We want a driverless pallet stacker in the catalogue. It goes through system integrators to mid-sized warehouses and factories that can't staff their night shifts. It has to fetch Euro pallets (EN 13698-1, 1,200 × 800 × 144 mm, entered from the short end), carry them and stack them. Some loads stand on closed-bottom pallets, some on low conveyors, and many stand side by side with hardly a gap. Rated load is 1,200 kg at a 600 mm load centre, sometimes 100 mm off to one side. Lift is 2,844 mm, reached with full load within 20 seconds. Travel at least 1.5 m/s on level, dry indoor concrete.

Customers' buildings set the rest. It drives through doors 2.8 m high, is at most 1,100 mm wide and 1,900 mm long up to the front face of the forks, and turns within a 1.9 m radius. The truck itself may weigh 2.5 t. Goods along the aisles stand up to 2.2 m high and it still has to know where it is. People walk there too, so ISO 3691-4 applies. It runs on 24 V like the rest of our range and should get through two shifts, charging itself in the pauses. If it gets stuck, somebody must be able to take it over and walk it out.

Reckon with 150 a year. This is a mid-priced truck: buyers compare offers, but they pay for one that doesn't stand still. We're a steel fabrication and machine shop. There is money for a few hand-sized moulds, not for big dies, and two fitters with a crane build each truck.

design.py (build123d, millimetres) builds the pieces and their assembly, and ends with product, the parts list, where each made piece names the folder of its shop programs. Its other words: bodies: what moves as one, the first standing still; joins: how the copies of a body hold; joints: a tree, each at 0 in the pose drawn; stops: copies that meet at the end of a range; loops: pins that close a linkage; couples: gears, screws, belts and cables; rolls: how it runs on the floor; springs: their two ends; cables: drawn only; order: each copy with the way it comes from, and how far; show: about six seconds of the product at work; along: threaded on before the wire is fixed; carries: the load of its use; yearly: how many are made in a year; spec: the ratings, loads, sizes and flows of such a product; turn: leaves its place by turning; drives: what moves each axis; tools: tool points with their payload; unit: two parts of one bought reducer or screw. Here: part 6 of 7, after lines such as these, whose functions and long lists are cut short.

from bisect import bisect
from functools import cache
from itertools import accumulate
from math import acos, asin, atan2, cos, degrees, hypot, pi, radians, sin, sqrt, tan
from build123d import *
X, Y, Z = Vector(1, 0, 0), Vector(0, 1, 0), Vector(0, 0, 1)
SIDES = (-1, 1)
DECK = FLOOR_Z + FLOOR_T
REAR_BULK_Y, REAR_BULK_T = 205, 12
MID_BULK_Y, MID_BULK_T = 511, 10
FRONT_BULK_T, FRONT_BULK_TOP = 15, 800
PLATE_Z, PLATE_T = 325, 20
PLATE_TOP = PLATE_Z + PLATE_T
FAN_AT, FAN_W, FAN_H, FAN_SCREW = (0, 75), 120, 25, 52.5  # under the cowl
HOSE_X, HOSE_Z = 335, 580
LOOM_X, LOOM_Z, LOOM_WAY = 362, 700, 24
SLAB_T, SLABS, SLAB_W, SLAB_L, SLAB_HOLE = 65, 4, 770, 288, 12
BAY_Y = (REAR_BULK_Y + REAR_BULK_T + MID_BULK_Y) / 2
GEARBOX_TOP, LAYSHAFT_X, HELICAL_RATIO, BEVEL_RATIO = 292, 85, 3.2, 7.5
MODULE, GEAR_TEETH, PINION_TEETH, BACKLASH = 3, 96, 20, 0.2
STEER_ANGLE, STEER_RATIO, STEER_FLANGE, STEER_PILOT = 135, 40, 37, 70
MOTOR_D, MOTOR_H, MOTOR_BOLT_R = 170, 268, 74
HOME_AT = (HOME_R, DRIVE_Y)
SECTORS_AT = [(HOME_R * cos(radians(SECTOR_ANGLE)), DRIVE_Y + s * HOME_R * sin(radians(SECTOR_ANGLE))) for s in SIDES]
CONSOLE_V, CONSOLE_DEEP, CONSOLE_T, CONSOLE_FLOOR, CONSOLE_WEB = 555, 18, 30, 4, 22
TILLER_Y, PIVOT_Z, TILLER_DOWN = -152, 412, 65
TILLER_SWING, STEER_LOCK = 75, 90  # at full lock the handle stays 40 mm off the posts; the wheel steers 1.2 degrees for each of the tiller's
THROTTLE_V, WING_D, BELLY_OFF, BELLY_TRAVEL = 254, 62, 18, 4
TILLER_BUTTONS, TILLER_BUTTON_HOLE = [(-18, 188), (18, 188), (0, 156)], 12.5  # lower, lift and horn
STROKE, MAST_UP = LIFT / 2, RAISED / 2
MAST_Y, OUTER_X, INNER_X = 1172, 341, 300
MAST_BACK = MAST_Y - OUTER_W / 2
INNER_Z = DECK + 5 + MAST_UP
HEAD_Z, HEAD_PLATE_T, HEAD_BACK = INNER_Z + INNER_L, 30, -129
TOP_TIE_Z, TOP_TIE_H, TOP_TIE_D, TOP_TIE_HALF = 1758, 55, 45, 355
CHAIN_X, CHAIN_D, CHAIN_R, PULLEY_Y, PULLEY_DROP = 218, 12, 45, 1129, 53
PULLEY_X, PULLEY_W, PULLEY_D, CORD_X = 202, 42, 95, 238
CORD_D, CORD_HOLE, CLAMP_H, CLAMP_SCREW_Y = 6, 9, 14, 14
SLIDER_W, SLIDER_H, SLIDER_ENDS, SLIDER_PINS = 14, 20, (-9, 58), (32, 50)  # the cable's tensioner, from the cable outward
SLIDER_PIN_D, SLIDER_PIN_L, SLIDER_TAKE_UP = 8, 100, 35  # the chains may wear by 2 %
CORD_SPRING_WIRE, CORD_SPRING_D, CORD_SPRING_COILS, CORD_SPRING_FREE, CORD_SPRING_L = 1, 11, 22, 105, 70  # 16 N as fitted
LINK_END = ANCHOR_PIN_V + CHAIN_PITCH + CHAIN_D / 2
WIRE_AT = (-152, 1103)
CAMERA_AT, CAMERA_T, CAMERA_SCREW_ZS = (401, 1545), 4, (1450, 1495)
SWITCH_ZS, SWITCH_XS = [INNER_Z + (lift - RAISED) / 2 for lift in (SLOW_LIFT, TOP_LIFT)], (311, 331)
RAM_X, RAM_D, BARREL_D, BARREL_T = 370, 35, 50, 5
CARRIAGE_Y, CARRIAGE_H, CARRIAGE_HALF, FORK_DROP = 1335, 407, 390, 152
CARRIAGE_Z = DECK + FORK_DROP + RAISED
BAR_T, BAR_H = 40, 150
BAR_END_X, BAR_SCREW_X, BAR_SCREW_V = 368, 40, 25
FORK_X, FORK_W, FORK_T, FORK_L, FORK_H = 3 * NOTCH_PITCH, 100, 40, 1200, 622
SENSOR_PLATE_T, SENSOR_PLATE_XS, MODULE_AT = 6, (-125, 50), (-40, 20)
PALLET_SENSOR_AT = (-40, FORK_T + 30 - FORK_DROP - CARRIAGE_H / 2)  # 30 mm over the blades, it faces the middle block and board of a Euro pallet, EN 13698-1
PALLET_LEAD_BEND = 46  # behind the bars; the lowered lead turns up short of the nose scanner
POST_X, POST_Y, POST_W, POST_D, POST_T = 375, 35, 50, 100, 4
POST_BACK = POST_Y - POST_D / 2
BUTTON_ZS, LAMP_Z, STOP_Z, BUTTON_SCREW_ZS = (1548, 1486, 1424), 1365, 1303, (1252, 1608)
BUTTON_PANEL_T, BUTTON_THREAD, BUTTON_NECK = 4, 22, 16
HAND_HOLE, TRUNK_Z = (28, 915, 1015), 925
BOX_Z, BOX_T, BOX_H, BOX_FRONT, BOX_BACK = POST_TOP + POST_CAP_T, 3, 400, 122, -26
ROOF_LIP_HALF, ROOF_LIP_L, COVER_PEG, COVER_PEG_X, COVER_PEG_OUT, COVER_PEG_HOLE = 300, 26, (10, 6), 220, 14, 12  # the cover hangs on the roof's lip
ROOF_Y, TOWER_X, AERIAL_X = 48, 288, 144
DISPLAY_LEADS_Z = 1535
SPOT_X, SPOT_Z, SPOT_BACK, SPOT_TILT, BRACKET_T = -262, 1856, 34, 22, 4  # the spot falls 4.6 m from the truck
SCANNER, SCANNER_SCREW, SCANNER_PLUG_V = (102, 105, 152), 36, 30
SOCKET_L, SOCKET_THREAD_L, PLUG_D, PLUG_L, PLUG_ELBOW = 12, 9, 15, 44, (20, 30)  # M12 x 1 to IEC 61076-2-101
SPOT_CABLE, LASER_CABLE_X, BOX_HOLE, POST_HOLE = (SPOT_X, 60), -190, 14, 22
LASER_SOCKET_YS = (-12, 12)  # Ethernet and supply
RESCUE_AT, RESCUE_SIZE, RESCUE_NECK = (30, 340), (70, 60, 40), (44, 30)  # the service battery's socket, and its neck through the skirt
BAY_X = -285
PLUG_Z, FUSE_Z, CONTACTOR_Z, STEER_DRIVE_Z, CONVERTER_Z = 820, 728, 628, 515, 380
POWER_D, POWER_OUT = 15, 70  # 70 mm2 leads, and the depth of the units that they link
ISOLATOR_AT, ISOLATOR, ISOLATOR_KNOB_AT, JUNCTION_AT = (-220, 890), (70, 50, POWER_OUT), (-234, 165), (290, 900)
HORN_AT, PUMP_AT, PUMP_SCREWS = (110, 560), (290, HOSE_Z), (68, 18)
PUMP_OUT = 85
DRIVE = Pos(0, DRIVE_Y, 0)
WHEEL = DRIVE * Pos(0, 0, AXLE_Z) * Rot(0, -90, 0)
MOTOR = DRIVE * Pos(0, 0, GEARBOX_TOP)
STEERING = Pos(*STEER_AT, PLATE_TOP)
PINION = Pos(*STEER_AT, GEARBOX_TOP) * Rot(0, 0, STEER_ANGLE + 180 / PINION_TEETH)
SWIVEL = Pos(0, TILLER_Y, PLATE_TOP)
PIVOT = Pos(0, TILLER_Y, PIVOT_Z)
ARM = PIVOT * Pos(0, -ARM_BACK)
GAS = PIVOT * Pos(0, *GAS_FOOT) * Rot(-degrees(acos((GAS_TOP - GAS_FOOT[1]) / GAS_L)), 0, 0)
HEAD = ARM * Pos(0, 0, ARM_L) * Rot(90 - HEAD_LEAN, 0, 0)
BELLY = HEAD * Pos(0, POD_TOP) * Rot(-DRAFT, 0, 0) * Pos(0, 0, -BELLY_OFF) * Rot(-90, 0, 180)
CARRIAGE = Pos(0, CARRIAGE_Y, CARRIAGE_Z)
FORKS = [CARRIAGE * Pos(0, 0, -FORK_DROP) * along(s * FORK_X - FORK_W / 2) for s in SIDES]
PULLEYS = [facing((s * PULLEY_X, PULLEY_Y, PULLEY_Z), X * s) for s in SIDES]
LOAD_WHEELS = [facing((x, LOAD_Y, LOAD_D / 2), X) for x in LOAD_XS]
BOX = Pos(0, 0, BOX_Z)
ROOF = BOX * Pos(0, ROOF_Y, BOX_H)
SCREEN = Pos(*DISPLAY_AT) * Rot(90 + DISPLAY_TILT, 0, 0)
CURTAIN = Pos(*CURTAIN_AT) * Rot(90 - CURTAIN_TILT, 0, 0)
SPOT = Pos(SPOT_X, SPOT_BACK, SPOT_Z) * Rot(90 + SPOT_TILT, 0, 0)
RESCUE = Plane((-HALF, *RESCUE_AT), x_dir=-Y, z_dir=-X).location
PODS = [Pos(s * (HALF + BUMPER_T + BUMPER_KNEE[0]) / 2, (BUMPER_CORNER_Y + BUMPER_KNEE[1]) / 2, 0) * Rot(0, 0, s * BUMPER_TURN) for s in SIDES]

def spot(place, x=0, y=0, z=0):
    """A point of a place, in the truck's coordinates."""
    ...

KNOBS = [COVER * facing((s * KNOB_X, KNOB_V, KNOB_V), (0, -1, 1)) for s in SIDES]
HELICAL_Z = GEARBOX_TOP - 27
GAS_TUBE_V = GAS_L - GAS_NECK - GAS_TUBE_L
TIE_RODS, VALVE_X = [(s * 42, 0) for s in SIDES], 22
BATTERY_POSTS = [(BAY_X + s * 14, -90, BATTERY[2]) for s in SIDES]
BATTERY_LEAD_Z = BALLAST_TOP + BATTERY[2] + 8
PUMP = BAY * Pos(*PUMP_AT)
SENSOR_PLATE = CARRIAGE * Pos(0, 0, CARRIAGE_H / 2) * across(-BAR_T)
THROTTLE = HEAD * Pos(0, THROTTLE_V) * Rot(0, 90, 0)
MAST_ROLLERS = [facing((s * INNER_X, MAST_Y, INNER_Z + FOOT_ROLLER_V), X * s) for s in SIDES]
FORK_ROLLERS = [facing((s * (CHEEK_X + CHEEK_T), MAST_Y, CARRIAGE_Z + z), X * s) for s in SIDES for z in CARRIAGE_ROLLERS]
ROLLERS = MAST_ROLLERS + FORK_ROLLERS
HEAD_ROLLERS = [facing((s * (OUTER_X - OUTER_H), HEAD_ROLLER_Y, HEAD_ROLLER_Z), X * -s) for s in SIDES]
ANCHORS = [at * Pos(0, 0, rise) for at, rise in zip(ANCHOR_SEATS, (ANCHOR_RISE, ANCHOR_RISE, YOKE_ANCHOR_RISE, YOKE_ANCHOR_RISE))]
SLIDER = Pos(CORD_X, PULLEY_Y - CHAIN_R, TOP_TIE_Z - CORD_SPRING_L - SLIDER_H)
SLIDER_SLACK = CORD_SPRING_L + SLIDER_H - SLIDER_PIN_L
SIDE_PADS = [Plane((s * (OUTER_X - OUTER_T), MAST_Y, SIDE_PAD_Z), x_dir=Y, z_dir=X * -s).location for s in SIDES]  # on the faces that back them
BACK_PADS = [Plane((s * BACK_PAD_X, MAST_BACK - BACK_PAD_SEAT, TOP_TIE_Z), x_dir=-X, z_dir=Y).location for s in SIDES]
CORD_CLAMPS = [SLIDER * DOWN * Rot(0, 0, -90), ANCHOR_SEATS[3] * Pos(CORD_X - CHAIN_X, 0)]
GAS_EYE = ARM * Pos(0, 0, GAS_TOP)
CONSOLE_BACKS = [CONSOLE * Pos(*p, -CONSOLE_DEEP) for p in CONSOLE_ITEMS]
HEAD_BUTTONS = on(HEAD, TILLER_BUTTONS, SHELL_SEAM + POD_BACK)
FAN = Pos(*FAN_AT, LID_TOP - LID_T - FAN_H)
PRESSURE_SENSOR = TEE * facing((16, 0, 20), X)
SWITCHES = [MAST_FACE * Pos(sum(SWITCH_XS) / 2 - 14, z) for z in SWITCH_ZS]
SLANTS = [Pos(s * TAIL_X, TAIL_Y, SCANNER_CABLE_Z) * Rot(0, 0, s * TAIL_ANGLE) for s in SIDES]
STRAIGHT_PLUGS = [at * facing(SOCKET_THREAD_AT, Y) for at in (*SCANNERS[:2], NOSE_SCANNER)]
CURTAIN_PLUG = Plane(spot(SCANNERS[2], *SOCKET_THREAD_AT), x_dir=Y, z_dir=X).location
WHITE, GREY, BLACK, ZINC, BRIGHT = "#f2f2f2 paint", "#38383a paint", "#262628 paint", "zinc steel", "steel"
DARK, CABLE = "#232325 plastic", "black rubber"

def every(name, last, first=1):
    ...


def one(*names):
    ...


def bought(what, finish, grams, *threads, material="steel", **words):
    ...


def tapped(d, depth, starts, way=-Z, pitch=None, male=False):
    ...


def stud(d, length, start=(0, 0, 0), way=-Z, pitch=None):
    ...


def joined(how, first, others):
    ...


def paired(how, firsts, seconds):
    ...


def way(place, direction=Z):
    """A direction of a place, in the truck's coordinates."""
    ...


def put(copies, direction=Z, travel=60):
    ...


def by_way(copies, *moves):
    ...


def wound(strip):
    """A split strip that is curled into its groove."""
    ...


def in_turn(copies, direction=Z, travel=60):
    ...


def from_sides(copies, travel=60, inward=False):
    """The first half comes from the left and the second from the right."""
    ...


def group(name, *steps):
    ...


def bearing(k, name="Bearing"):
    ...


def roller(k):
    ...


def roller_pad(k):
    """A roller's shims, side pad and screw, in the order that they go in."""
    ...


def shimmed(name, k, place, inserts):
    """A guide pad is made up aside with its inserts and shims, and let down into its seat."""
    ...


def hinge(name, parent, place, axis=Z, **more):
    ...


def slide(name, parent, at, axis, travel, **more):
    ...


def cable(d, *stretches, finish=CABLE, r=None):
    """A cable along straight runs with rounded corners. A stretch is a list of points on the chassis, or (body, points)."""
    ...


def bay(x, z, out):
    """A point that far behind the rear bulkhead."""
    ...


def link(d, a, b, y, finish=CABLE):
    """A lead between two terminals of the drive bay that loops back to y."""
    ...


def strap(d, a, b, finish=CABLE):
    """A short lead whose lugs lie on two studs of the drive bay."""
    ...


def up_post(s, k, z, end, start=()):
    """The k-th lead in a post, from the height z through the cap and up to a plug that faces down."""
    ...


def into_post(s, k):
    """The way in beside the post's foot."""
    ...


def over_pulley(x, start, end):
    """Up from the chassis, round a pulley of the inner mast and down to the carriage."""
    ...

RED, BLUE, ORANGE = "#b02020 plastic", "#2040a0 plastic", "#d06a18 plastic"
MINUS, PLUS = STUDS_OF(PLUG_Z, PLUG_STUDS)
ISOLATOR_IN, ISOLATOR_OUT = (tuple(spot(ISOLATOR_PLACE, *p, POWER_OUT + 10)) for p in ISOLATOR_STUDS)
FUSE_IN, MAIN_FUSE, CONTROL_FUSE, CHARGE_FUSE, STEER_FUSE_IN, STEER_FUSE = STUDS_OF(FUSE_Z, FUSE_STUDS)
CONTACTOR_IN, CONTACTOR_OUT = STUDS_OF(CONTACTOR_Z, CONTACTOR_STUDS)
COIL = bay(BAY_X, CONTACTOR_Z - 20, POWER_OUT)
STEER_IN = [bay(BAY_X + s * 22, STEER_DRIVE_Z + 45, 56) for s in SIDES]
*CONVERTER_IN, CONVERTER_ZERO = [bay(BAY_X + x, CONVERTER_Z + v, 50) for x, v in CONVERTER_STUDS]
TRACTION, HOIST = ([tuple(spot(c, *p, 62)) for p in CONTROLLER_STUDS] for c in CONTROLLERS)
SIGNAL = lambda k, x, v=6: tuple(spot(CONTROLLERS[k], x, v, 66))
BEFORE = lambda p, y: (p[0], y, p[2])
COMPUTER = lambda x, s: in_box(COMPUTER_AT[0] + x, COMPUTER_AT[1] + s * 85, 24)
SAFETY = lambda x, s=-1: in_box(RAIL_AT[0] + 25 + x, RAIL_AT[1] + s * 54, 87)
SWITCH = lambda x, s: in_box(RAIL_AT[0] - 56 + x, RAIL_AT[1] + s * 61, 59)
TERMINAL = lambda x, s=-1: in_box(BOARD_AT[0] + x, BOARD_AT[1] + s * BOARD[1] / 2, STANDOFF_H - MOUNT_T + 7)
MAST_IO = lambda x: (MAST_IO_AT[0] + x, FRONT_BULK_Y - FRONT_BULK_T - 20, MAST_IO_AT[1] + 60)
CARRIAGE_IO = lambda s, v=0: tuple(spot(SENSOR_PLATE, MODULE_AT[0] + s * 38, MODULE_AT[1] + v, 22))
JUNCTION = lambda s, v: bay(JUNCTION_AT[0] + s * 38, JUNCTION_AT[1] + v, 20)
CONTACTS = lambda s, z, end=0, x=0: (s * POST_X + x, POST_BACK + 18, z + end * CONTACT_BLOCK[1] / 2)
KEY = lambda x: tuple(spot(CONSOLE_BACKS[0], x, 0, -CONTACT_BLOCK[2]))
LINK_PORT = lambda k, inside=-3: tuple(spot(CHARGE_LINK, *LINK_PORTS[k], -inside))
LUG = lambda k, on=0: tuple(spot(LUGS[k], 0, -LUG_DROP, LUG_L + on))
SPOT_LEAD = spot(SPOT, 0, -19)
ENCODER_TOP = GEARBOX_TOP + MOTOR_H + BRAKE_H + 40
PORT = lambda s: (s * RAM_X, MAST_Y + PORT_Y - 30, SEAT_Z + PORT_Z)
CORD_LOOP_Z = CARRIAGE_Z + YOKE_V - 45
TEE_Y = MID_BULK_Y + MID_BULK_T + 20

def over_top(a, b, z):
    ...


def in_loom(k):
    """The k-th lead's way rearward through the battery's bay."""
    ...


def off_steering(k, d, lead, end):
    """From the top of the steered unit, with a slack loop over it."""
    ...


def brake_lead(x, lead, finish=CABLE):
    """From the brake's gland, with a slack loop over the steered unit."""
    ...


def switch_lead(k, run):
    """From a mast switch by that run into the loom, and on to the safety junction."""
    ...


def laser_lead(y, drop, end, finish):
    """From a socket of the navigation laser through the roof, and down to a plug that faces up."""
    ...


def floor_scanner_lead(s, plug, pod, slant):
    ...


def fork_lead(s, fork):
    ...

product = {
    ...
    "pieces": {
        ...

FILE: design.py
        **{name: bought("push button 22 mm 24 V with legend carrier", finish, 30, stud(BUTTON_THREAD, BUTTON_NECK, pitch=1), material="PA6") for name, finish in (
            ("Mode button", "#c8c8cc plastic"), ("Start button", "#2f8a68 plastic"), ("Halt button", "#c04a44 plastic"), ("Reset button", "#3a66b0 plastic"))},
        "Ready lamp": bought("panel lamp 8 mm 24 V", "#77777a plastic", 8, stud(8, 10, pitch=0.75), material="PC"),
        "Stop switch": bought("emergency stop switch 22 mm, two channels", "#e8a818 plastic", 50, stud(BUTTON_THREAD, BUTTON_NECK, pitch=1), material="PA6"),
        "Stop head": bought("emergency stop switch 22 mm, two channels", "#d82828 plastic", 15, material="PA6"),
        "Contact block": bought("ring nut M22 x 1 with two contact blocks 24 V", DARK, 30, tapped(BUTTON_THREAD, BUTTON_NECK, [(0, 0, 0)], pitch=1), material="PA6"),
        "Vehicle computer": bought("fanless vehicle computer with radio 24 V 30 W", "aluminium", 1800, material="aluminium"),
        "Safety controller": bought("safety controller 24 V 6 W with motion monitor", "#e0c020 plastic", 600, material="PC"),
        "Network switch": bought("Ethernet switch 24 V 3 W", "#3a66b0 plastic", 300, material="PC"),
    },

    "bodies": {
        "chassis": ["Floor plate-1"],
        "steering": [*one("Gearbox case", "Steering gear", "Slewing outer ring", "Drive stator", "Brake body", "Drive encoder"), *every("Gear screw", 9), *every("Motor screw", 3), *every("Brake screw", 3), *every("Encoder screw", 2)],
        "traction": [*one("Wheel shaft", "Drive wheel"), *every("Wheel nut", 5)],
        "layshaft": one("Layshaft"),
        "traction rotor": one("Input pinion", "Drive rotor", "Brake disc"),
        "pinion": one("Steer output", "Pinion key", "Steering pinion", "End washer", "End screw"),
        "steering rotor": one("Steer rotor"),
        **{f"load wheel {k}": [f"Load wheel-{k}", *every("Bearing outer ring", 2 * k, 2 * k - 1)] for k in (1, 2, 3, 4)},
        "tiller swing": [*one("Swivel inner ring", "Tiller spindle", "Sensor rotor", "Tiller base", "Spring lug", "Tiller buffer"), "Stop peg-4", *every("Tiller ear", 2), *every("Tiller stop", 2), *every("Tiller base screw", 4), *every("Tiller bush", 2)],
        "tiller": [*one("Tiller arm", "Tiller pin", "Cross pin", "Tiller tongue", "Front shell", "Rear shell", "Throttle body", "Belly switch", "Belly switch nut", "Pod cover"),
                   *every("Tiller cap", 2), *every("Tiller cap screw", 2), *every("Handle screw", 4), *every("Throttle screw", 2), *every("Pod screw", 4), *every("Tiller button", 3), *every("Tiller button nut", 3),
                   *every("Cross pin sleeve", 2), *every("Cross pin screw", 2)],
        "gas spring rod": one("Gas spring rod", "Clevis screw", "Clevis nut"),
        "gas spring tube": one("Gas spring tube"),
        "throttle": one("Throttle wings"),
        "belly pad": one("Belly pad"),
        "inner mast": [*every("Inner upright", 2), *one("Inner tie", "Head plate", "Head rib", "Wire damper"), *every("Pulley hanger", 2), *every("Roller stub", 2), *every("Pulley pin", 2), *every("Spacer ring", 8, 5),
                       *every("Pulley inner ring", 4), *every("End washer", 3, 2), *every("End screw", 3, 2), *every("Ram", 2), *every("Piston", 2), *every("Piston seal", 2), *every("Piston guide", 2), *every("Ram screw", 2),
                       *every("Ball washer", 2), *every("Cone seat", 2), *every("Ram screw shim", 2), *roller_pad(1), *roller_pad(2)],
        **{f"pulley {k}": [f"Chain pulley-{k}", *every("Pulley outer ring", 2 * k, 2 * k - 1)] for k in (1, 2)},
        "carriage": [*every("Carriage bar", 2), *every("Carriage cheek", 2), *one("Chain yoke", "Sensor plate", "Pallet sensor", "Pallet sensor nut", "Carriage module"), *every("Roller stub", 6, 3), *every("Fork", 2), *every("Fork hook", 4),
                     *every("Fork lock pin", 2), *every("Fork stop screw", 4), *every("Fork tip sensor", 2), *every("Tip sensor screw", 4), *every("Load edge sensor", 2), *every("Edge sensor screw", 2), *every("Backrest sleeve", 2), *every("Backrest screw", 2),
                     *every("Sensor plate screw", 4), *every("Carriage module screw", 2), *every("Chain anchor", 4, 3), *every("Anchor nut", 4, 3), *every("Anchor lock nut", 4, 3), "Cord clamp-2", "Cord clamp screw-2",
                     *[copy for k in (3, 4, 5, 6) for copy in roller_pad(k)]],
        **{f"roller {k}": [f"Roller tyre-{k}"] for k in range(1, 7)},
        **{f"head roller {k}": [f"Head roller tyre-{k}"] for k in (1, 2)},
        "cord slider": one("Cord slider", "Slider sleeve", "Cord clamp", "Cord clamp screw"),
        "fan": one("Fan rotor"),
    },

    "joins": [  # welds are MAG fillets, and plug welds at the pegs and the roller stubs
        *joined("weld", "Floor plate-1", [*every("Side wall", 2), *one("Skirt", "Rear bulkhead", "Mid bulkhead", "Front bulkhead"), *every("Toe plate", 4), *every("Well web", 2)]),
        *[j for wall in every("Side wall", 2) for j in joined("weld", wall, one("Skirt", "Rear bulkhead", "Mid bulkhead", "Front bulkhead"))],
        *joined("weld", "Front bulkhead-1", every("Toe plate", 4)),
        *paired("weld", every("Side wall", 2), ["Toe plate-1", "Toe plate-4"]),
        *[j for rib in every("Toe rib", 2) for j in joined("weld", rib, one("Floor plate", "Mid bulkhead", "Front bulkhead"))],
        *joined("weld", "Rear bulkhead-1", ["Drive plate-1", *every("Well web", 2), *every("Hood rib", 2)]),
        *joined("weld", "Drive plate-1", ["Skirt-1", *every("Well web", 2), *every("Hood rib", 2), *every("Stop peg", 3)]),
        *joined("weld", "Skirt-1", [*every("Well web", 2), *every("Bumper nut", 4)]),
        *[j for k, upright in enumerate(one("Left upright", "Right upright"), 1) for j in joined("weld", upright, [*every("Mast tie", 2), "Top tie-1", f"Top doubler-{k}", f"Foot doubler-{k}", f"Cylinder seat-{k}"])],
        ["Top tie-1", "Lifting eye-1", "weld"],
        *joined("weld", "Head plate-1", [*every("Inner upright", 2), *every("Pulley hanger", 2), "Head rib-1"]),
        *joined("weld", "Inner tie-1", every("Inner upright", 2)),
        *paired("weld", every("Inner upright", 2), every("Roller stub", 2)),
        *[j for k in (1, 2) for j in joined("weld", f"Carriage cheek-{k}", every("Roller stub", 2 * k + 2, 2 * k + 1))],
        *paired("weld", every("Cylinder barrel", 2), every("Cylinder foot", 2)),
        *paired("weld", every("Cylinder barrel", 2), every("Cylinder head", 2)),
        *[j for cheek in every("Carriage cheek", 2) for j in joined("weld", cheek, [*every("Carriage bar", 2), "Chain yoke-1"])],
        *joined("weld", "Tiller base-1", [*every("Tiller ear", 2), "Stop peg-4", "Spring lug-1"]),
        *[j for ear in every("Tiller ear", 2) for j in joined("weld", ear, every("Tiller stop", 2))],
        ["Tiller arm-1", "Tiller tongue-1", "weld"],
        *[j for k, upright in enumerate(one("Left post", "Right post"), 1) for j in joined("weld", upright, [f"Post foot-{k}", f"Post cap-{k}", "Cross beam-1"])],
        *joined("weld", "Box tray-1", [*every("Box cheek", 2), "Mounting plate-1", *every("Cover peg", 2)]),
        *joined("weld", "Bumper-1", ["Bumper web-1", *every("Bumper strut", 2), *every("Scanner guard", 2), *every("Guard cheek", 4)]),
        *joined("weld", "Bumper web-1", every("Bumper strut", 2)),
        ["Battery lid-1", "Lid cowl-1", "weld"],
        *[[f"Scanner guard-{(k + 1) // 2}", f"Guard cheek-{k}", "weld"] for k in (1, 2, 3, 4)],
        *[[f"Load wheel-{(k + 1) // 2}", f"Bearing outer ring-{k}", "press"] for k in range(1, 9)],
        *[[f"Chain pulley-{(k + 1) // 2}", f"Pulley outer ring-{k}", "press"] for k in range(1, 5)],
        *paired("press", every("Tiller ear", 2), every("Tiller bush", 2)),
        *joined("press", "Mounting plate-1", every("Board standoff", 4)),  # self-clinching
        *joined("crimp", "Left post-1", [*every("Panel rivet nut", 2), *every("Rivet nut", 2)]),
        *joined("crimp", "Right post-1", every("Panel rivet nut", 4, 3)),
        *joined("crimp", "Cross beam-1", [*every("Rivet nut", 6, 3), "Panel rivet nut-5"]),
        *joined("crimp", "Box tray-1", every("Rivet nut", 12, 7)),
        *joined("snap", "Rail-1", one("Safety controller", "Network switch")),
        *joined("glue", "Box cover-1", every("Vent filter", 2)),
        ["Hood-1", "Console-1", "glue"],
        ["Tiller stop-1", "Tiller buffer-1", "glue"],
        ["Battery-1", f"Ballast slab-{SLABS}", "rests"],  # between its stops and the bulkheads
    ],

    "joints": [
        hinge("steering", "chassis", DRIVE, range=[-STEER_LOCK, STEER_LOCK]),
        hinge("traction", "steering", WHEEL, X),
        hinge("layshaft", "steering", DRIVE * Pos(LAYSHAFT_X, 0, HELICAL_Z)),
        hinge("traction rotor", "steering", MOTOR),
        hinge("pinion", "chassis", PINION),
        hinge("steering rotor", "chassis", STEERING),
        *[hinge(f"load wheel {k}", "chassis", at, X) for k, at in enumerate(LOAD_WHEELS, 1)],
        hinge("tiller swing", "chassis", SWIVEL, range=[-TILLER_SWING, TILLER_SWING], holds_by="hand"),
        hinge("tiller", "tiller swing", PIVOT, X, range=[0, TILLER_DOWN], holds_by="hand"),  # its gas spring gives 20 Nm upright and down, against 15 Nm of weight, and lets it rise in 1.1 s
        hinge("gas spring rod", "tiller swing", GAS, X),
        {"name": "gas spring tube", "type": "slide", "on": "gas spring rod", "moves": "gas spring tube", "at": list(spot(GAS, z=GAS_TUBE_V)), "axis": list(way(GAS))},
        hinge("throttle", "tiller", THROTTLE, X, range=[-30, 30], holds_by="hand"),
        slide("belly pad", "tiller", BELLY.position, way(BELLY), [-BELLY_TRAVEL, 0], holds_by="hand"),
        slide("inner mast", "chassis", (0, MAST_Y, INNER_Z), Z, [-MAST_UP, STROKE - MAST_UP]),
        slide("carriage", "inner mast", (0, MAST_Y, CARRIAGE_Z), Z, [-MAST_UP, STROKE - MAST_UP]),
        slide("cord slider", "chassis", spot(SLIDER, SLIDER_PINS[0]), Z, [SLIDER_SLACK, SLIDER_TAKE_UP], holds_by="load"),  # the cable holds it against its spring
        *[hinge(f"pulley {k}", "inner mast", at, X) for k, at in enumerate(PULLEYS, 1)],
        *[hinge(f"roller {k}", "inner mast" if k < 3 else "carriage", at, X) for k, at in enumerate(ROLLERS, 1)],
        *[hinge(f"head roller {k}", "chassis", at, X) for k, at in enumerate(HEAD_ROLLERS, 1)],
        hinge("fan", "chassis", FAN),
    ],
    "loops": [{"between": ["gas spring tube", "tiller"], "at": list(GAS_EYE.position), "axis": list(X)}],
    "stops": [
        {"joint": "inner mast", "at": -MAST_UP, "between": one("Piston", "Cylinder foot")},
        {"joint": "inner mast", "at": STROKE - MAST_UP, "between": one("Piston", "Cylinder gland")},
        {"joint": "tiller", "at": 0, "between": ["Tiller arm-1", "Tiller buffer-1"]},
        {"joint": "tiller", "at": TILLER_DOWN, "between": ["Tiller arm-1", "Tiller stop-2"]},
        {"joint": "tiller swing", "at": TILLER_SWING, "between": ["Stop peg-4", "Stop peg-1"]},
        {"joint": "tiller swing", "at": -TILLER_SWING, "between": ["Stop peg-4", "Stop peg-2"]},
        *[{"joint": "belly pad", "at": at, "between": one("Belly pad", "Belly switch")} for at in (-BELLY_TRAVEL, 0)],
        {"joint": "cord slider", "at": SLIDER_SLACK, "between": one("Cord slider", "Slider pin")},
        {"joint": "cord slider", "at": SLIDER_TAKE_UP, "between": one("Slider sleeve", "Top tie")},
    ],
    "couples": [
        {"follows": "layshaft", "drive": "traction", "ratio": BEVEL_RATIO, "between": one("Layshaft", "Wheel shaft"), "unit": True},
        {"follows": "traction rotor", "drive": "layshaft", "ratio": -HELICAL_RATIO, "between": one("Input pinion", "Layshaft"), "unit": True},
        {"follows": "pinion", "drive": "steering", "ratio": -GEAR_TEETH / PINION_TEETH, "between": one("Steering pinion", "Steering gear")},
        {"follows": "steering rotor", "drive": "pinion", "ratio": STEER_RATIO, "between": one("Steer rotor", "Steer output"), "unit": True},
        {"follows": "carriage", "drive": "inner mast", "ratio": 1, "cable": True},
    ],
    "springs": [{"copy": "Cord spring-1", "from": ["cord slider", list(spot(SLIDER, SLIDER_PINS[0], 0, SLIDER_H))], "to": ["chassis", list(spot(SLIDER, SLIDER_PINS[0], 0, SLIDER_H + CORD_SPRING_L))]}],
    "rolls": {"along": [0, 1, 0], "wheels": [["traction", "Drive wheel-1"], *[[f"load wheel {k}", f"Load wheel-{k}"] for k in (1, 2, 3, 4)]], "driven_by": "traction"},
    "drives": [
        # 9.5 Nm x 24 x 0.93; 6 km/h at 3000 rpm
        {"joint": "traction", "by": one("Drive stator", "Drive rotor"), "rated": 210, "peak": 500, "speed": 750, "brake": True},
        # 1.27 Nm x 40 x 4.8 x 0.85
        {"joint": "steering", "by": one("Steer stator", "Steer rotor"), "rated": 205, "peak": 400, "speed": 60},
        {"joint": "inner mast", "by": one("Cylinder barrel", "Piston"), "rated": 31400, "peak": 35100, "speed": 80, "brake": True},
    ],
    "tools": [{"on": "Fork-1", "at": list(spot(CARRIAGE, 0, FORK_T + 600, FORK_T - FORK_DROP)), "payload_kg": 1200}],
    "carries": [{"on": every("Fork", 2), "newtons": 11770}],

    # Supply rails
    #   24 V, 300 A: battery - plug - battery switch - main fuse - main contactor - traction (350 A peak) and pump (300 A peak) controllers, which
    #     together are limited to 300 A; 70 mm2, motor leads 25 and 35 mm2
    #   24 V, 50 A: main contactor - steering fuse - steering controller; 6 mm2
    #   24 V, 150 A: plus pad - charge link, which closes after its CAN handshake - 160 A fuse - battery switch; minus pad - plug; 35 mm2
    #   24 V, 160 A: rescue socket - the same 160 A fuse, which feeds the fuse block while the battery switch is off; its minus - plug; 35 mm2.
    #     By tiller the traction controller is limited to 93 A
    #   24 V, 15 A: control fuse - key switch - converter, and from its input the logic of the controllers and the charge link, along their CAN cable
    #   24 V, 12 A, steadied: converter - two-core lead in the left post - stop board, fused at 10 A and drawing 7 A - outlets for computer, safety
    #     controller with its scanners, navigation laser, network switch, towers and spot lamp. A strap on the converter bonds this rail's 0 V to battery minus
    # Loads and inputs
    #   traction motor, the minus of its brake, its encoder, tiller (throttle, belly switch, pitch, lift, lower, horn), tiller angle, fan, gauge and service socket: traction controller
    #   steering motor with its encoder, home sensor, the charge link's supply and CAN: steering controller
    #   pump motor, the minus of the lowering valve, horn: pump controller
    #   height encoder, oil pressure, side sensors, carriage hub (fork tips, load edges, pallet): mast module, on the CAN bus. Mast and empty forks
    #     hold 22 bar, the mast alone 5: under 14 bar the forks have landed and the chains would go slack, so lowering and travel stop. This holds only while
    #     the height encoder reads over 10 mm of stroke: below that the pistons come down on their feet and the oil unloads, and the truck may travel
    #   navigation laser's data: network switch; display, aerials and the CAN bus in the right post: computer; towers and spot lamp: stop board
    #   stop buttons, push buttons, the four scanners and, by the safety junction's trunk, the encoder's two safe channels, the two sector sensors and
    #     the two mast switches: safety controller. It picks the scanners' fields by speed, direction and steering, and trips over 0.3 m/s where the
    #     forks lead with the nose scanner covered, or are lifted over 400 mm, where the lower mast switch loses the inner upright; the upper one marks 2700 mm
    # Stop: the safety controller's two outputs hold the stop board's two force-guided relays. Their contacts in series feed RUN: the contactor's coil, the
    #   controllers' enable inputs and the plus of brake and lowering valve, whose current returns through their controllers, battery minus and the bond.
    #   A 33 V clamp drops them fast. The relays' break contacts and the contactor's mirror contact are read back in series before each start.
    #   The cores that switch the towers' tiers are left off
    "cables": [
        *[over_pulley(s * CHAIN_X, cable(CHAIN_D, [spot(rear, z=LINK_END), spot(rear, z=LINK_END + 5)], finish="blackened steel"), cable(CHAIN_D, ("carriage", [spot(front, z=LINK_END + 5), spot(front, z=LINK_END)])))
          for s, rear, front in zip(SIDES, ANCHORS[:2], ANCHORS[2:])],  # BL444 leaf chains, 44 kN each against 7 kN at rated load; drawn round
        cable(2, [(*WIRE_AT, FRONT_BULK_TOP + 72), (*WIRE_AT, FRONT_BULK_TOP + 80)], ("inner mast", [(*WIRE_AT, HEAD_Z - 98), (*WIRE_AT, HEAD_Z - 90)]), finish=BRIGHT),  # draw wire
        # oil hoses
        cable(14, [(HOSE_X, REAR_BULK_Y + 26, HOSE_Z), (HOSE_X, MID_BULK_Y - 14, HOSE_Z)]),
        cable(14, [(HOSE_X, TEE_Y, HOSE_Z - 30), (HOSE_X, TEE_Y, PORT(1)[2]), BEFORE(PORT(1), 900), PORT(1)]),
        cable(14, [(HOSE_X - 30, TEE_Y, HOSE_Z), (-RAM_X, TEE_Y + 30, HOSE_Z), BEFORE(PORT(-1), 700), PORT(-1)]),
        # battery, switch, fuses, contactor and controllers
        *[cable(POWER_D, [(x, BAY_Y + y - 30, BATTERY_LEAD_Z), bay(x, BATTERY_LEAD_Z, 55), bay(x, PLUG_Z + 45, 55)], finish=colour) for (x, y, _), colour in zip(BATTERY_POSTS, (CABLE, RED))],
        link(POWER_D, PLUS, ISOLATOR_IN, 72, RED),
        link(POWER_D, ISOLATOR_OUT, FUSE_IN, 72, RED),
        strap(POWER_D, MAIN_FUSE, CONTACTOR_IN, RED),
        link(POWER_D, CONTACTOR_OUT, TRACTION[0], 72, RED),
        cable(POWER_D, over_top(*[(x, y + 2, z + 8) for x, y, z in (TRACTION[0], HOIST[0])], 905), finish=RED),
        link(POWER_D, MINUS, TRACTION[1], 50),
        link(POWER_D, TRACTION[1], HOIST[1], 72),
        strap(6, CONTACTOR_OUT, STEER_FUSE_IN, RED),
        cable(6, [bay(STEER_FUSE[0] - 6, STEER_FUSE[2], 77), bay(-340, STEER_FUSE[2], 77), bay(-340, STEER_IN[0][2], 53), bay(STEER_IN[0][0] - 6, STEER_IN[0][2], 53)], finish=RED),
        link(6, MINUS, STEER_IN[1], 30),
        cable(5, [CONTROL_FUSE, BEFORE(CONTROL_FUSE, 20), BEFORE(KEY(-8), 20), KEY(-8)], finish=RED),
        cable(5, [KEY(8), BEFORE(KEY(8), 10), (-235, 10, 600), (-235, 75, 470), BEFORE(CONVERTER_IN[0], 75), CONVERTER_IN[0]], finish=RED),
        link(5, STEER_IN[1], CONVERTER_IN[1], 110),
        strap(5, CONVERTER_ZERO, CONVERTER_IN[1]),  # the bond
        # charging
        cable(11, [LUG(1), LUG(1, 36), LINK_PORT(0, 84), LINK_PORT(0)], finish=RED, r=34),
        cable(11, [LINK_PORT(1), LINK_PORT(1, 64), BEFORE(CHARGE_FUSE, LINK_PORT(1)[1]), CHARGE_FUSE], finish=RED),
        cable(11, [LUG(0), LUG(0, 62), BEFORE(MINUS, LUG(0)[1]), MINUS]),
        # service battery
        cable(11, [spot(RESCUE, -9, 0, -RESCUE_NECK[1]), spot(RESCUE, -9, 0, -70), (-330, 100, 430), (-330, 100, 640), BEFORE(CHARGE_FUSE, 80), CHARGE_FUSE], finish=RED, r=30),
        cable(11, [spot(RESCUE, 9, 0, -RESCUE_NECK[1]), spot(RESCUE, 9, 0, -70), (-350, 100, 430), (-350, 100, 740), BEFORE(MINUS, 75), MINUS], r=30),
        cable(5, [LINK_PORT(2), LINK_PORT(2, 100), bay(BAY_X - 20, STEER_DRIVE_Z, 130), bay(BAY_X - 20, STEER_DRIVE_Z, 46)]),
        # motors, with a slack loop over the steered unit
        *[cable(10, ("steering", [spot(MOTOR, x, 96, MOTOR_H - 2), spot(MOTOR, x, 96, MOTOR_H + 55), (x, 35, ENCODER_TOP + 28), (x, 35, ENCODER_TOP + 55)]),
                [(x + 8, 25, 780), (x + 8, 25, 835 + x), (end[0] - 4, 25, 835 + x), BEFORE(end, 25), end], finish=ORANGE, r=30) for x, end in zip((16, 0, -16), TRACTION[2:])],
        off_steering(-3, 5, [(-10, 0, 750), (-10, 0, 791), BEFORE(SIGNAL(0, 18), 80)], SIGNAL(0, 18)),
        off_steering(3, 5, [(18, -5, 750), (18, -5, 880), (205, 60, 880), (215, 185, JUNCTION_AT[1] + 18)], JUNCTION(-1, 18)),
        brake_lead(2.5, [(-20, -10, 750), (-20, -10, 791), BEFORE(SIGNAL(0, 11), 70), SIGNAL(0, 11)]),
        brake_lead(-2.5, [(-28, -14, 750), (-28, -14, 775), (-110, 60, 775), (COIL[0] + 12, 60, COIL[2]), (COIL[0] + 12, *COIL[1:])], RED),
        cable(8, [spot(STEERING, z=250), spot(STEERING, z=290), (-225, 100, 635), (-225, 100, STEER_DRIVE_Z - 45), bay(BAY_X, STEER_DRIVE_Z - 45, 105), bay(BAY_X, STEER_DRIVE_Z - 45, 56)], finish=ORANGE),
        *[cable(11, [(PUMP_AT[0] + s * 26, 100, HOSE_Z + 279), (PUMP_AT[0] + s * 26, 100, 900), (PUMP_AT[0] + s * 26, 10 - s * 8, 900), (PUMP_AT[0] + s * 26, 10 - s * 8, 790), BEFORE(end, 10 - s * 8), end], finish=colour)
          for s, end, colour in zip(SIDES, HOIST[2::2], (RED, CABLE))],
        # small loads and sensors of the drive bay
        cable(5, [spot(PUMP, VALVE_X, 30, PUMP_OUT + 80), spot(PUMP, VALVE_X, 90, PUMP_OUT + 80), (215, 40, 690), BEFORE(SIGNAL(1, 18), 60), SIGNAL(1, 18)]),
        cable(4, [bay(BAY_X + 32, 650, 40), bay(215, 650, 40), (215, 40, HOSE_Z + 24), spot(PUMP, VALVE_X - 9, 24, PUMP_OUT + 80)], finish=RED),
        link(4, bay(*HORN_AT, 34), SIGNAL(1, 10), 112),
        cable(4, [(*HOME_AT, PLATE_Z + 54), (*HOME_AT, 420), (HOME_AT[0], 194, 420), (-222, 194, 420), bay(-222, STEER_DRIVE_Z - 20, 25), bay(BAY_X + 38, STEER_DRIVE_Z - 20, 25)]),
        *[cable(4, [(*p, PLATE_Z + 54), (*p, 450 - 15 * k), (168 + 6 * k, 190, 470 - 15 * k), (168 + 6 * k, 190, 600), (205 + 6 * k, 190, 650), (205 + 6 * k, 185, JUNCTION_AT[1] - 18 * k), JUNCTION(-1, -18 * k)]) for k, p in enumerate(SECTORS_AT)],
        cable(3, [spot(FAN, -FAN_W / 2, 25, 12), spot(FAN, -100, 25, 12), (-100, 100, SIGNAL(0, -14, 17)[2]), SIGNAL(0, -14, 17)]),
        link(5, bay(BAY_X, STEER_DRIVE_Z, 46), SIGNAL(0, -18), 70),
        link(5, SIGNAL(0, 4), SIGNAL(1, -18), 105),
        link(4, bay(BAY_X + 20, CONVERTER_Z, 40), bay(BAY_X + 20, STEER_DRIVE_Z, 46), 125),
        link(4, COIL, SIGNAL(0, -22), 55),
        cable(3, ("tiller", [spot(BELLY, z=-14), spot(BELLY, z=-20)])),
        *[cable(2, ("tiller", [spot(at, z=-14), spot(at, z=-24), spot(HEAD, x / 2, 204, 4), spot(HEAD, x / 2, 224, 4)])) for at, (x, _) in zip(HEAD_BUTTONS, TILLER_BUTTONS)],
        *[cable(4, [spot(at, z=CONSOLE_FLOOR - BUTTON_NECK), spot(at, z=-35), (spot(at).X, 0, 812), BEFORE(end, 100), end]) for at, end in zip(CONSOLE_BACKS[1:], (SIGNAL(0, -6, 17), SIGNAL(0, 2, 17)))],
        cable(4, ("tiller", [spot(HEAD, 0, 214, -20), spot(HEAD, 0, 150, -10), spot(HEAD, 0, -35, -10), spot(ARM, -32, -14, 300), spot(ARM, -32, -14, 25)]),
              ("tiller swing", [spot(PIVOT, -24, -6, -21), spot(PIVOT, 0, 0, -22), (0, TILLER_Y, 320)]),
              [(0, TILLER_Y, 305), (0, TILLER_Y, 280), (-128, -162, 280), (-128, -162, PLATE_TOP + 6), (-128, -50, PLATE_TOP + 12), (-150, -30, 650), BEFORE(SIGNAL(0, -14), 60), SIGNAL(0, -14)]),
        cable(3, [(0, TILLER_Y - 24, PLATE_Z - 8), (0, TILLER_Y - 36, PLATE_Z - 8), (-122, -168, PLATE_Z - 14), (-122, -168, PLATE_TOP + 4), (-122, -50, PLATE_TOP + 12), (-143, -30, 650), BEFORE(SIGNAL(0, -7), 60), SIGNAL(0, -7)]),
        # up the posts
        cable(8, up_post(-1, 0, 1000, TERMINAL(-45), [bay(BAY_X + 15, CONVERTER_Z - 30, 40), bay(BAY_X + 15, CONVERTER_Z - 30, 240), (-330, -35, 500), *into_post(-1, 1)])),
        cable(6, up_post(-1, 1, 1000, TERMINAL(42), [COIL, BEFORE(COIL, -14), (-345, -14, CONTACTOR_Z), (-POST_X - 12, -10, CONTACTOR_Z + 70), into_post(-1, 2)[1]])),
        cable(6, up_post(1, 0, 1000, COMPUTER(60, -1), [SIGNAL(1, -8), BEFORE(SIGNAL(1, -8), -15), (250, -15, 690), (POST_X, -15, 690), into_post(1, 1)[1]])),
        *[cable(6, up_post(s, 2, 1000, SAFETY(s * 42), floor_scanner_lead(s, *places)), r=18) for s, *places in zip(SIDES, STRAIGHT_PLUGS, PODS, SLANTS)],
        *[cable(4, up_post(s, 3, STOP_Z + 100, SAFETY(s * 31), [CONTACTS(s, STOP_Z, 1, -9), CONTACTS(s, STOP_Z + 20, 1, -9), (s * POST_X - 9, POST_Y + 4, STOP_Z + 75)])) for s in SIDES],
        *[cable(3, [CONTACTS(s, a, 1), CONTACTS(s, b, -1)]) for s in SIDES for a, b in zip(BUTTON_ZS[1:], BUTTON_ZS)],
        *[cable(3, [(s * POST_X, POST_BACK - BUTTON_PANEL_T + 20, LAMP_Z), CONTACTS(s, LAMP_Z + 10), CONTACTS(s, BUTTON_ZS[2], -1)], r=9) for s in SIDES],
        *[cable(4, up_post(s, 4, BUTTON_ZS[0] + 80, SAFETY(s * 20), [CONTACTS(s, BUTTON_ZS[0], 1, -9), CONTACTS(s, BUTTON_ZS[0] + 20, 1, -9)])) for s in SIDES],
        cable(4, up_post(1, 5, 1885, SAFETY(10), [spot(CURTAIN_PLUG, PLUG_ELBOW[1], 0, PLUG_ELBOW[0]), (POST_X, 20, CURTAIN_PLUG.position.Z)])),
        cable(8, up_post(1, 6, 1000, SAFETY(-10), [bay(JUNCTION_AT[0], JUNCTION_AT[1] + 16, 30), (JUNCTION_AT[0], POST_Y - 3.5, TRUNK_Z), (POST_X + 6, POST_Y - 3.5, TRUNK_Z)])),
        cable(6, up_post(1, 1, 1000, SAFETY(0), [spot(STRAIGHT_PLUGS[2], z=PLUG_L), (0, 1020, DECK + SCANNER_PLUG_V), (0, 980, 200), (280, 900, 640), *in_loom(2), (LOOM_X, 150, 905), (305, 90, TRUNK_Z + 14),
                                                 (305, POST_Y + 4.5, TRUNK_Z), (POST_X + 6, POST_Y + 4.5, TRUNK_Z)])),
        *[cable(3.5, up_post(-1, 5 + k // 2, DISPLAY_LEADS_Z + 60, COMPUTER(-60 + 40 * k, -1),
                             [spot(SCREEN, x, -88, 14), spot(SCREEN, x, -108 - 8 * k, 14), (-322, POST_Y, DISPLAY_LEADS_Z + 5 - 5 * k), (-POST_X - 2, POST_Y, DISPLAY_LEADS_Z + 5 - 5 * k)])) for k, x in enumerate((-66, -42, -18))],
        # in and on the control box
        cable(4, [SPOT_LEAD, SPOT_LEAD - way(SPOT) * (SPOT_CABLE[1] - SPOT_LEAD.Y) / cos(radians(SPOT_TILT)), (*SPOT_CABLE, BOX_Z + 55), (*TERMINAL(-15)[:2], BOX_Z + 55), TERMINAL(-15)]),
        cable(5, over_top(SAFETY(30, 1), TERMINAL(-40, 1), BOX_Z + 310)),
        cable(5, over_top(SAFETY(-30, 1), SWITCH(8, 1), BOX_Z + 315)),
        cable(5, over_top(COMPUTER(60, 1), SWITCH(-8, 1), BOX_Z + 330)),
        cable(5, over_top(COMPUTER(20, 1), TERMINAL(-15, 1), BOX_Z + 345)),
        *[cable(4, over_top(tuple(spot(ROOF, s * TOWER_X, 0, -12)), TERMINAL(30 + s * 15, 1), BOX_Z + 355)) for s in SIDES],
        *[cable(3, over_top(tuple(spot(ROOF, s * AERIAL_X, 0, -10)), COMPUTER(-40 + s * 20, 1), BOX_Z + 365)) for s in SIDES],
        laser_lead(LASER_SOCKET_YS[0], 75, SWITCH(0, 1), "#9a9a9c plastic"),
        laser_lead(LASER_SOCKET_YS[1], 62, TERMINAL(0, 1), CABLE),
        cable(4, over_top(SWITCH(14, 1), TERMINAL(30, 1), BOX_Z + 302)),
        # to the mast and the carriage
        cable(7, [MAST_IO(30), (*MAST_IO(30)[:2], 760), *in_loom(0), (LOOM_X + 2, 110, LOOM_Z), (325, 45, 735), BEFORE(SIGNAL(1, 2), 25), SIGNAL(1, 2)]),
        cable(4, [spot(PRESSURE_SENSOR, z=54), spot(PRESSURE_SENSOR, z=80), (*MAST_IO(0)[:2], 730), MAST_IO(0)]),
        cable(5, [(WIRE_AT[0] - 62, MAST_BACK - 38, FRONT_BULK_TOP + 36), (WIRE_AT[0] - 85, MAST_BACK - 38, FRONT_BULK_TOP + 36), (WIRE_AT[0] - 85, 1030, 770), (*MAST_IO(-30)[:2], 745), MAST_IO(-30)]),
        switch_lead(0, [spot(SWITCHES[0], -48, 0, 7), spot(SWITCHES[0], -48, 0, 75), (275, 980, 600)]),
        switch_lead(1, [spot(SWITCHES[1], -54, 0, 7), spot(SWITCHES[1], -54, 825 - SWITCH_ZS[1], 7), (267, 1050, 825)]),
        *[cable(4, [(s * (CAMERA_AT[0] - 21), MAST_BACK - 9, CAMERA_AT[1] + 40), (s * 356, MAST_BACK - 9, CAMERA_AT[1] + 40), (s * 356, MAST_BACK - 9, 825), (s * 356, 1020, 825), (*MAST_IO(s * 20)[:2], 735), MAST_IO(s * 20)]) for s in SIDES],
        over_pulley(CORD_X, cable(CORD_D, [MAST_IO(-10), (*MAST_IO(-10)[:2], 790), (CORD_X, 1050, 815), (CORD_X, PULLEY_Y - CHAIN_R, 850), (CORD_X, PULLEY_Y - CHAIN_R, 900)],
                                  ("cord slider", [spot(SLIDER, z=-CLAMP_H), spot(SLIDER, z=SLIDER_H)]), [(CORD_X, PULLEY_Y - CHAIN_R, z) for z in (TOP_TIE_Z, TOP_TIE_Z + TOP_TIE_H)]),
                    cable(CORD_D, ("carriage", [spot(CORD_CLAMPS[1], z=CLAMP_H), (CORD_X, PULLEY_Y + CHAIN_R, CORD_LOOP_Z), (CORD_X, MAST_Y + 60, CORD_LOOP_Z), (CORD_X, MAST_Y + 60, CARRIAGE_IO(1, 12)[2]),
                                                (CORD_X - 30, *CARRIAGE_IO(1, 12)[1:]), CARRIAGE_IO(1, 12)]))),
        *[fork_lead(s, fork) for s, fork in zip(SIDES, FORKS)],
        *[cable(3, ("carriage", [spot(CARRIAGE, s * (BAR_END_X - 22), -BAR_T / 2, 245), spot(CARRIAGE, SENSOR_PLATE_XS[s > 0] + s * 8, -BAR_T / 2, 245), (SENSOR_PLATE_XS[s > 0] + s * 8, *CARRIAGE_IO(s, 21)[1:]), CARRIAGE_IO(s, 21)])) for s in SIDES],
        cable(4, ("carriage", [spot(SENSOR_PLATE, *PALLET_SENSOR_AT, 26), spot(SENSOR_PLATE, *PALLET_SENSOR_AT, PALLET_LEAD_BEND), spot(SENSOR_PLATE, *MODULE_AT, 55), spot(SENSOR_PLATE, *MODULE_AT, 34)])),
    ],

    "order": [
        # chassis weldment
        put("Floor plate-1"),
        *in_turn(one("Rear bulkhead", "Mid bulkhead", "Front bulkhead")),
        put([*every("Toe plate", 4), *every("Toe rib", 2)], Z, 120),
        put(every("Well web", 2), -Y, 60),
        *from_sides(every("Side wall", 2)),
        put("Skirt-1", -Y, 320),
        put("Drive plate-1", Z, 650),
        put(every("Hood rib", 2), Z, 650),
        put(every("Stop peg", 3)),
        *from_sides(every("Bumper nut", 4), 30, inward=True),
        # load wheels
        *[step for k in (1, 2, 3, 4) for step in (group(f"load wheel {k}", put(f"Load wheel-{k}"), put(bearing(2 * k - 1), -X, 30), put(bearing(2 * k), X, 30)), put(f"@load wheel {k}", Y, 120))],
        put([*every("Spacer ring", 4), *every("Axle collar", 2)], Y, 100),
        *from_sides(every("Load axle", 2), 300),
        put(every("Axle set screw", 4)),
        # drive and steering
        put(one("Tiller sensor", "Sensor rotor"), -Z, 320),
        put(every("Tiller sensor screw", 2), -Z, 320),
        group("drive unit", put(one("Gearbox case", "Input pinion", "Layshaft", "Wheel shaft")), put("Drive wheel-1", -X, 200), put(every("Wheel nut", 5), -X, 80),
              put("Steering gear-1"), put(one("Slewing inner ring", "Slewing outer ring")), put(every("Gear screw", 9))),
        put("@drive unit", -Z, 330),
        put(every("Slewing screw", 8)),
        put("Horn-1", -Y, 320),
        put("Horn screw-1", -Y, 320),
        put(one("Drive stator", "Drive rotor"), Z, 700),
        put(every("Motor screw", 3), Z, 300),
        put(one("Brake body", "Brake disc"), Z, 420),
        put(every("Brake screw", 3), Z, 80),
        put("Drive encoder-1"),
        put(every("Encoder screw", 2)),
        group("steering motor", put(one("Steer reducer", "Steer stator", "Steer rotor", "Steer output")), put("Pinion key-1", way(PINION, X), 50), *in_turn(one("Steering pinion", "End washer", "End screw"), -Z, 50)),
        put("@steering motor", Z, 700),
        put(every("Steer motor screw", 4), Z, 260),
        put(["Home sensor-1", *every("Sector sensor", 2)]),
        put(every("Home sensor nut", 3)),
        # ballast
        *in_turn(every("Ballast slab", 4), Z, 930),
        *in_turn(every("Ballast wing", 6), Z, 930),
        put(every("Battery stop", 2), Z, 700),
        put([*every("Slab stud", 4), *every("Wing bolt", 4)], Z, 320),
        put(every("Slab washer", 4)),
        put(every("Slab nut", 4)),
        # hydraulic unit and power electrics
        put(one("Pump block", "Pump motor", "Oil tank", "Lowering valve"), -Y, 420),
        put(every("Pump screw", 4), -Y, 160),
        put("Oil tee-1", Y),
        put("Oil tee nut-1", -Y),
        put("Pressure sensor-1"),
        put(one("Mid grommet", "Rear grommet"), Y, 30),
        put("Front grommet-1", -Y, 30),
        put("Cooling plate-1", -Y, 320),
        put(one("Traction controller", "Pump controller"), -Y, 320),
        put(every("Controller screw", 8), -Y),
        put(one("Battery plug", "Fuse block", "Main contactor", "Steer controller", "Converter", "Safety junction"), -Y, 320),
        put(one("Battery switch", "Battery switch knob"), -Y, 320),
        put(every("Bay screw", 14), -Y, 100),
        put("Mast module-1", -Y),
        put(every("Mast module screw", 2), -Y),
        put("Safety scanner-4", Y, 200),
        put(every("Nose scanner screw", 4), -Z, 30),
        put("Scanner plug-3", -Y, 80),
        # mast
        *[group(f"cylinder {k}", put(f"Cylinder barrel-{k}"), put(f"Cylinder foot-{k}", -Z), put(f"Cylinder head-{k}"),
                group(f"ram {k}", put(f"Ram-{k}"), put(f"Piston-{k}", -Z), put(f"Piston seal-{k}", -Z, 30), wound(f"Piston guide-{k}")), put(f"@ram {k}", Z, 1120),
                group(f"gland {k}", put(f"Cylinder gland-{k}"), wound(f"Rod guide-{k}"), put(f"Wiper-{k}", Z, 30)), put(f"@gland {k}", Z, 540),
                put(f"Burst valve-{k}", -Y)) for k in (1, 2)],
        *[group(f"pulley {k}", put(f"Chain pulley-{k}"), put(f"Spacer ring-{4 + 2 * k}", X * s, 40), put(bearing(2 * k - 1, "Pulley"), X * -s, 30), put(bearing(2 * k, "Pulley"), X * s, 40),
                put(f"Pulley pin-{k}", X * s, 80), put(f"Spacer ring-{3 + 2 * k}", X * -s, 40)) for k, s in enumerate(SIDES, 1)],
        group("carriage", put(every("Carriage bar", 2)), put(every("Carriage cheek", 2), -Y), put("Chain yoke-1", -Y, 100),
              *[put(roller(k), X * (1 if k > 4 else -1)) for k in (3, 4, 5, 6)],
              *[step for k, at in enumerate(FORK_ROLLERS, 3) for step in in_turn(roller_pad(k), way(at), 30)],
              put(every("Anchor lock nut", 4, 3)), put(every("Chain anchor", 4, 3), Z, 160), put(every("Anchor nut", 4, 3), -Z, 130), put("Cord clamp-2"), put("Cord clamp screw-2"),
              put("Sensor plate-1", -Y), put(every("Sensor plate screw", 4), -Y, 30), put(one("Pallet sensor", "Carriage module"), -Y), put("Pallet sensor nut-1", -Y), put(every("Carriage module screw", 2), -Y, 40),
              put([*every("Load edge sensor", 2), *every("Backrest sleeve", 2)], Y), by_way(every("Edge sensor screw", 2), Z * -45, Y * 60), by_way(every("Backrest screw", 2), Z * 32, Y * 60)),
        group("inner mast", put(every("Inner upright", 2)), put("Inner tie-1", -Y), put("Head plate-1"), put("Head rib-1"), put(every("Pulley hanger", 2), -Z),
              *[put(roller(k), X * s) for k, s in enumerate(SIDES, 1)],
              *[step for k, at in enumerate(MAST_ROLLERS, 1) for step in in_turn(roller_pad(k), way(at), 30)],
              *[by_way(f"@pulley {k}", X * s * 20, Y * -160) for k, s in enumerate(SIDES, 1)],
              *from_sides(every("End washer", 3, 2), 40, inward=True), *from_sides(every("End screw", 3, 2), 30, inward=True),
              put("@carriage", -Z, 1100)),

        group("mast", put(one("Left upright", "Right upright")), put([*every("Mast tie", 2), "Top tie-1"], -Y), put("Lifting eye-1"), put([*every("Top doubler", 2), *every("Foot doubler", 2)], Y), *from_sides(every("Cylinder seat", 2)),
              *[by_way(f"@cylinder {k}", Z * 15, X * s * 100) for k, s in enumerate(SIDES, 1)],
              *from_sides(every("Cylinder strap", 4), 80), *from_sides(every("Strap screw", 8)),
              put(every("Anchor lock nut", 2)), put(every("Chain anchor", 2), Z, 160), put(every("Anchor nut", 2), -Z, 100),
              put(every("Ball washer", 2)), put(every("Cone seat", 2)), put("@inner mast", Z, 1520), put(every("Ram screw shim", 2)), put(every("Ram screw", 2), Z, 80), put("Wire damper-1", -Z, 30),
              *[put([f"Head roller stud-{k}", f"Head roller tyre-{k}"], X * -s) for k, s in enumerate(SIDES, 1)], *from_sides(every("Head roller nut", 2), 30),
              *[step for k, at in enumerate(SIDE_PADS, 1) for step in shimmed("Side", k, at, every("Pad insert", 4 * k, 4 * k - 3))], *from_sides(every("Side pad screw", 8)),
              *[step for k, at in enumerate(BACK_PADS, 1) for step in shimmed("Back", k, at, every("Pad insert", 8 + 2 * k, 7 + 2 * k))], put(every("Back pad screw", 4), -Y)),
        put("@mast", Z, 900),
        by_way(every("Mast bolt", 8), Y * -60, Z * 800),
        put("Height encoder-1"),
        put(every("Height encoder screw", 2), Z, 80),
        by_way("Mast switch-1", Y * -60, Z * 800),
        by_way(every("Mast switch screw", 2), Y * -60, Z * 800),
        put(["Mast switch-2", *every("Camera bracket", 2)], -Y),
        put(every("Mast camera", 2), Z, 80),
        put([*every("Mast switch screw", 4, 3), *every("Camera screw", 6)], -Y, 30),
        put(every("Guard spacer", 8), -Y),
        put(one("Lower guard", "Upper guard"), -Y),
        put(every("Guard washer", 10), -Y),
        put([*every("Guard screw", 8), *every("Upper guard screw", 2)], -Y),
        put(one("Cord spring", "Slider sleeve"), -Z, 120),
        put("Cord slider-1", -Z),
        put(every("Slider pin", 2), -Z, 120),
        *in_turn(one("Cord clamp", "Cord clamp screw"), -Z),
        # charging pads, gantry and control box
        put("Pad insulator-1", -X),
        put(every("Insulator washer", 2), -X),
        put(every("Insulator screw", 2), -X),
        put(every("Pad terminal", 2), -X, 70),
        put(every("Charging pad", 2), -X),
        put(every("Pad screw", 4), -X),
        put(every("Terminal screw", 2), -X, 90),
        *[put(every(name, 2), X, 30) for name in ("Terminal lug", "Terminal washer", "Terminal nut")],
        put(every("Plate grommet", 5, 3), -X, 30),
        group("gantry", put("Cross beam-1"), *from_sides(one("Left post", "Right post")), put(every("Post foot", 2), -Z, 100), put(every("Post cap", 2)),
              put(every("Panel rivet nut", 5), -Y), put(every("Rivet nut", 2), X), put(every("Rivet nut", 6, 3), -Z), put(["Beam face screw-1", *every("Post top screw", 2)], -Y),
              put("Post grommet-1", X), put("Post grommet-2", -Y), put("Post grommet-3", -X),
              *[step for k in (1, 2) for step in (group(f"post cover {k}", put(f"Post cover-{k}"), put(f"Post fin-{k}", -Y), put(every("Fin screw", 2 * k, 2 * k - 1), Y)), put(f"@post cover {k}", -Y))],
              put(every("Post cover screw", 4), -Y),
              *[step for k, buttons in enumerate((every("Mode button", 3), one("Start button", "Halt button", "Reset button")), 1) for step in (
                  group(f"button panel {k}", put(f"Button panel-{k}"), put([*buttons, f"Ready lamp-{k}"], -Y), put([f"Stop switch-{k}", f"Stop head-{k}"], -Y), put(every("Contact block", 4 * k, 4 * k - 3), Y)),
                  put(f"@button panel {k}", -Y))],
              put(every("Button panel screw", 4), -Y),
              group("curtain scanner", put("Curtain bracket-1"), put("Safety scanner-3", way(CURTAIN)), put(every("Curtain screw", 4), -way(CURTAIN), 14)),
              put(["Spot bracket-1", "@curtain scanner"], -Z, 200), put(every("Beam screw", 4), -Z, 200), put("Curtain plug-1", X), put("Spot lamp-1", way(SPOT), 100), put("Spot screw-1", -way(SPOT), 14),
              put("Display arm-1", X), put(every("Display arm screw", 2), X, 20), put("Display-1", way(SCREEN)), put(every("Display screw", 4), -way(SCREEN), 30)),
        put("@gantry", Z, 400),
        *from_sides(every("Post screw", 4)),
        put("Charge link-1", -X),
        put(every("Charge link screw", 2), X, 30),
        put("Rescue socket-1", -X),
        put(every("Rescue socket screw", 2), -X),
        group("laser", put("Laser plate-1"), put(one("Laser body", "Laser head")), put(every("Laser screw", 4), -Z)),
        group("control box", put("Box tray-1"), *from_sides(every("Box cheek", 2)),
              group("mounting plate", put("Mounting plate-1"), put(every("Board standoff", 4), Y)), put("@mounting plate", -Y, 200),
              put(every("Cover peg", 2)), put(every("Rivet nut", 10, 7)), put(every("Rivet nut", 12, 11), way(KNOBS[0]), 30), put("Box grommet-1", -Z), put(every("Box grommet", 3, 2)),
              put(one("Vehicle computer", "Rail", "Stop board"), -Y, 180), put([*every("Computer screw", 4), *every("Rail screw", 2), *every("Board screw", 4)], -Y, 180), put(one("Safety controller", "Network switch"), -Y, 180),
              put([*every("Laser pillar", 4), *every("Aerial", 2)]), *[put([f"Tower body-{k}", *every("Tower lens", 2 * k, 2 * k - 1)]) for k in (1, 2)], put("@laser"), put(every("Laser plate screw", 4), Z, 80)),
        put("@control box"),
        put(every("Box screw", 4), Z, 30),
        group("box cover", put("Box cover-1"), put(every("Vent filter", 2), Y, 140)),
        {**by_way("@box cover", Z * 8, Y * -140), "turn": {"at": list(spot(BOX, 0, BOX_BACK - ROOF_LIP_L, BOX_H)), "axis": [1, 0, 0], "angle": -3}},
        put(every("Cover knob", 2), way(KNOBS[0]), 30),
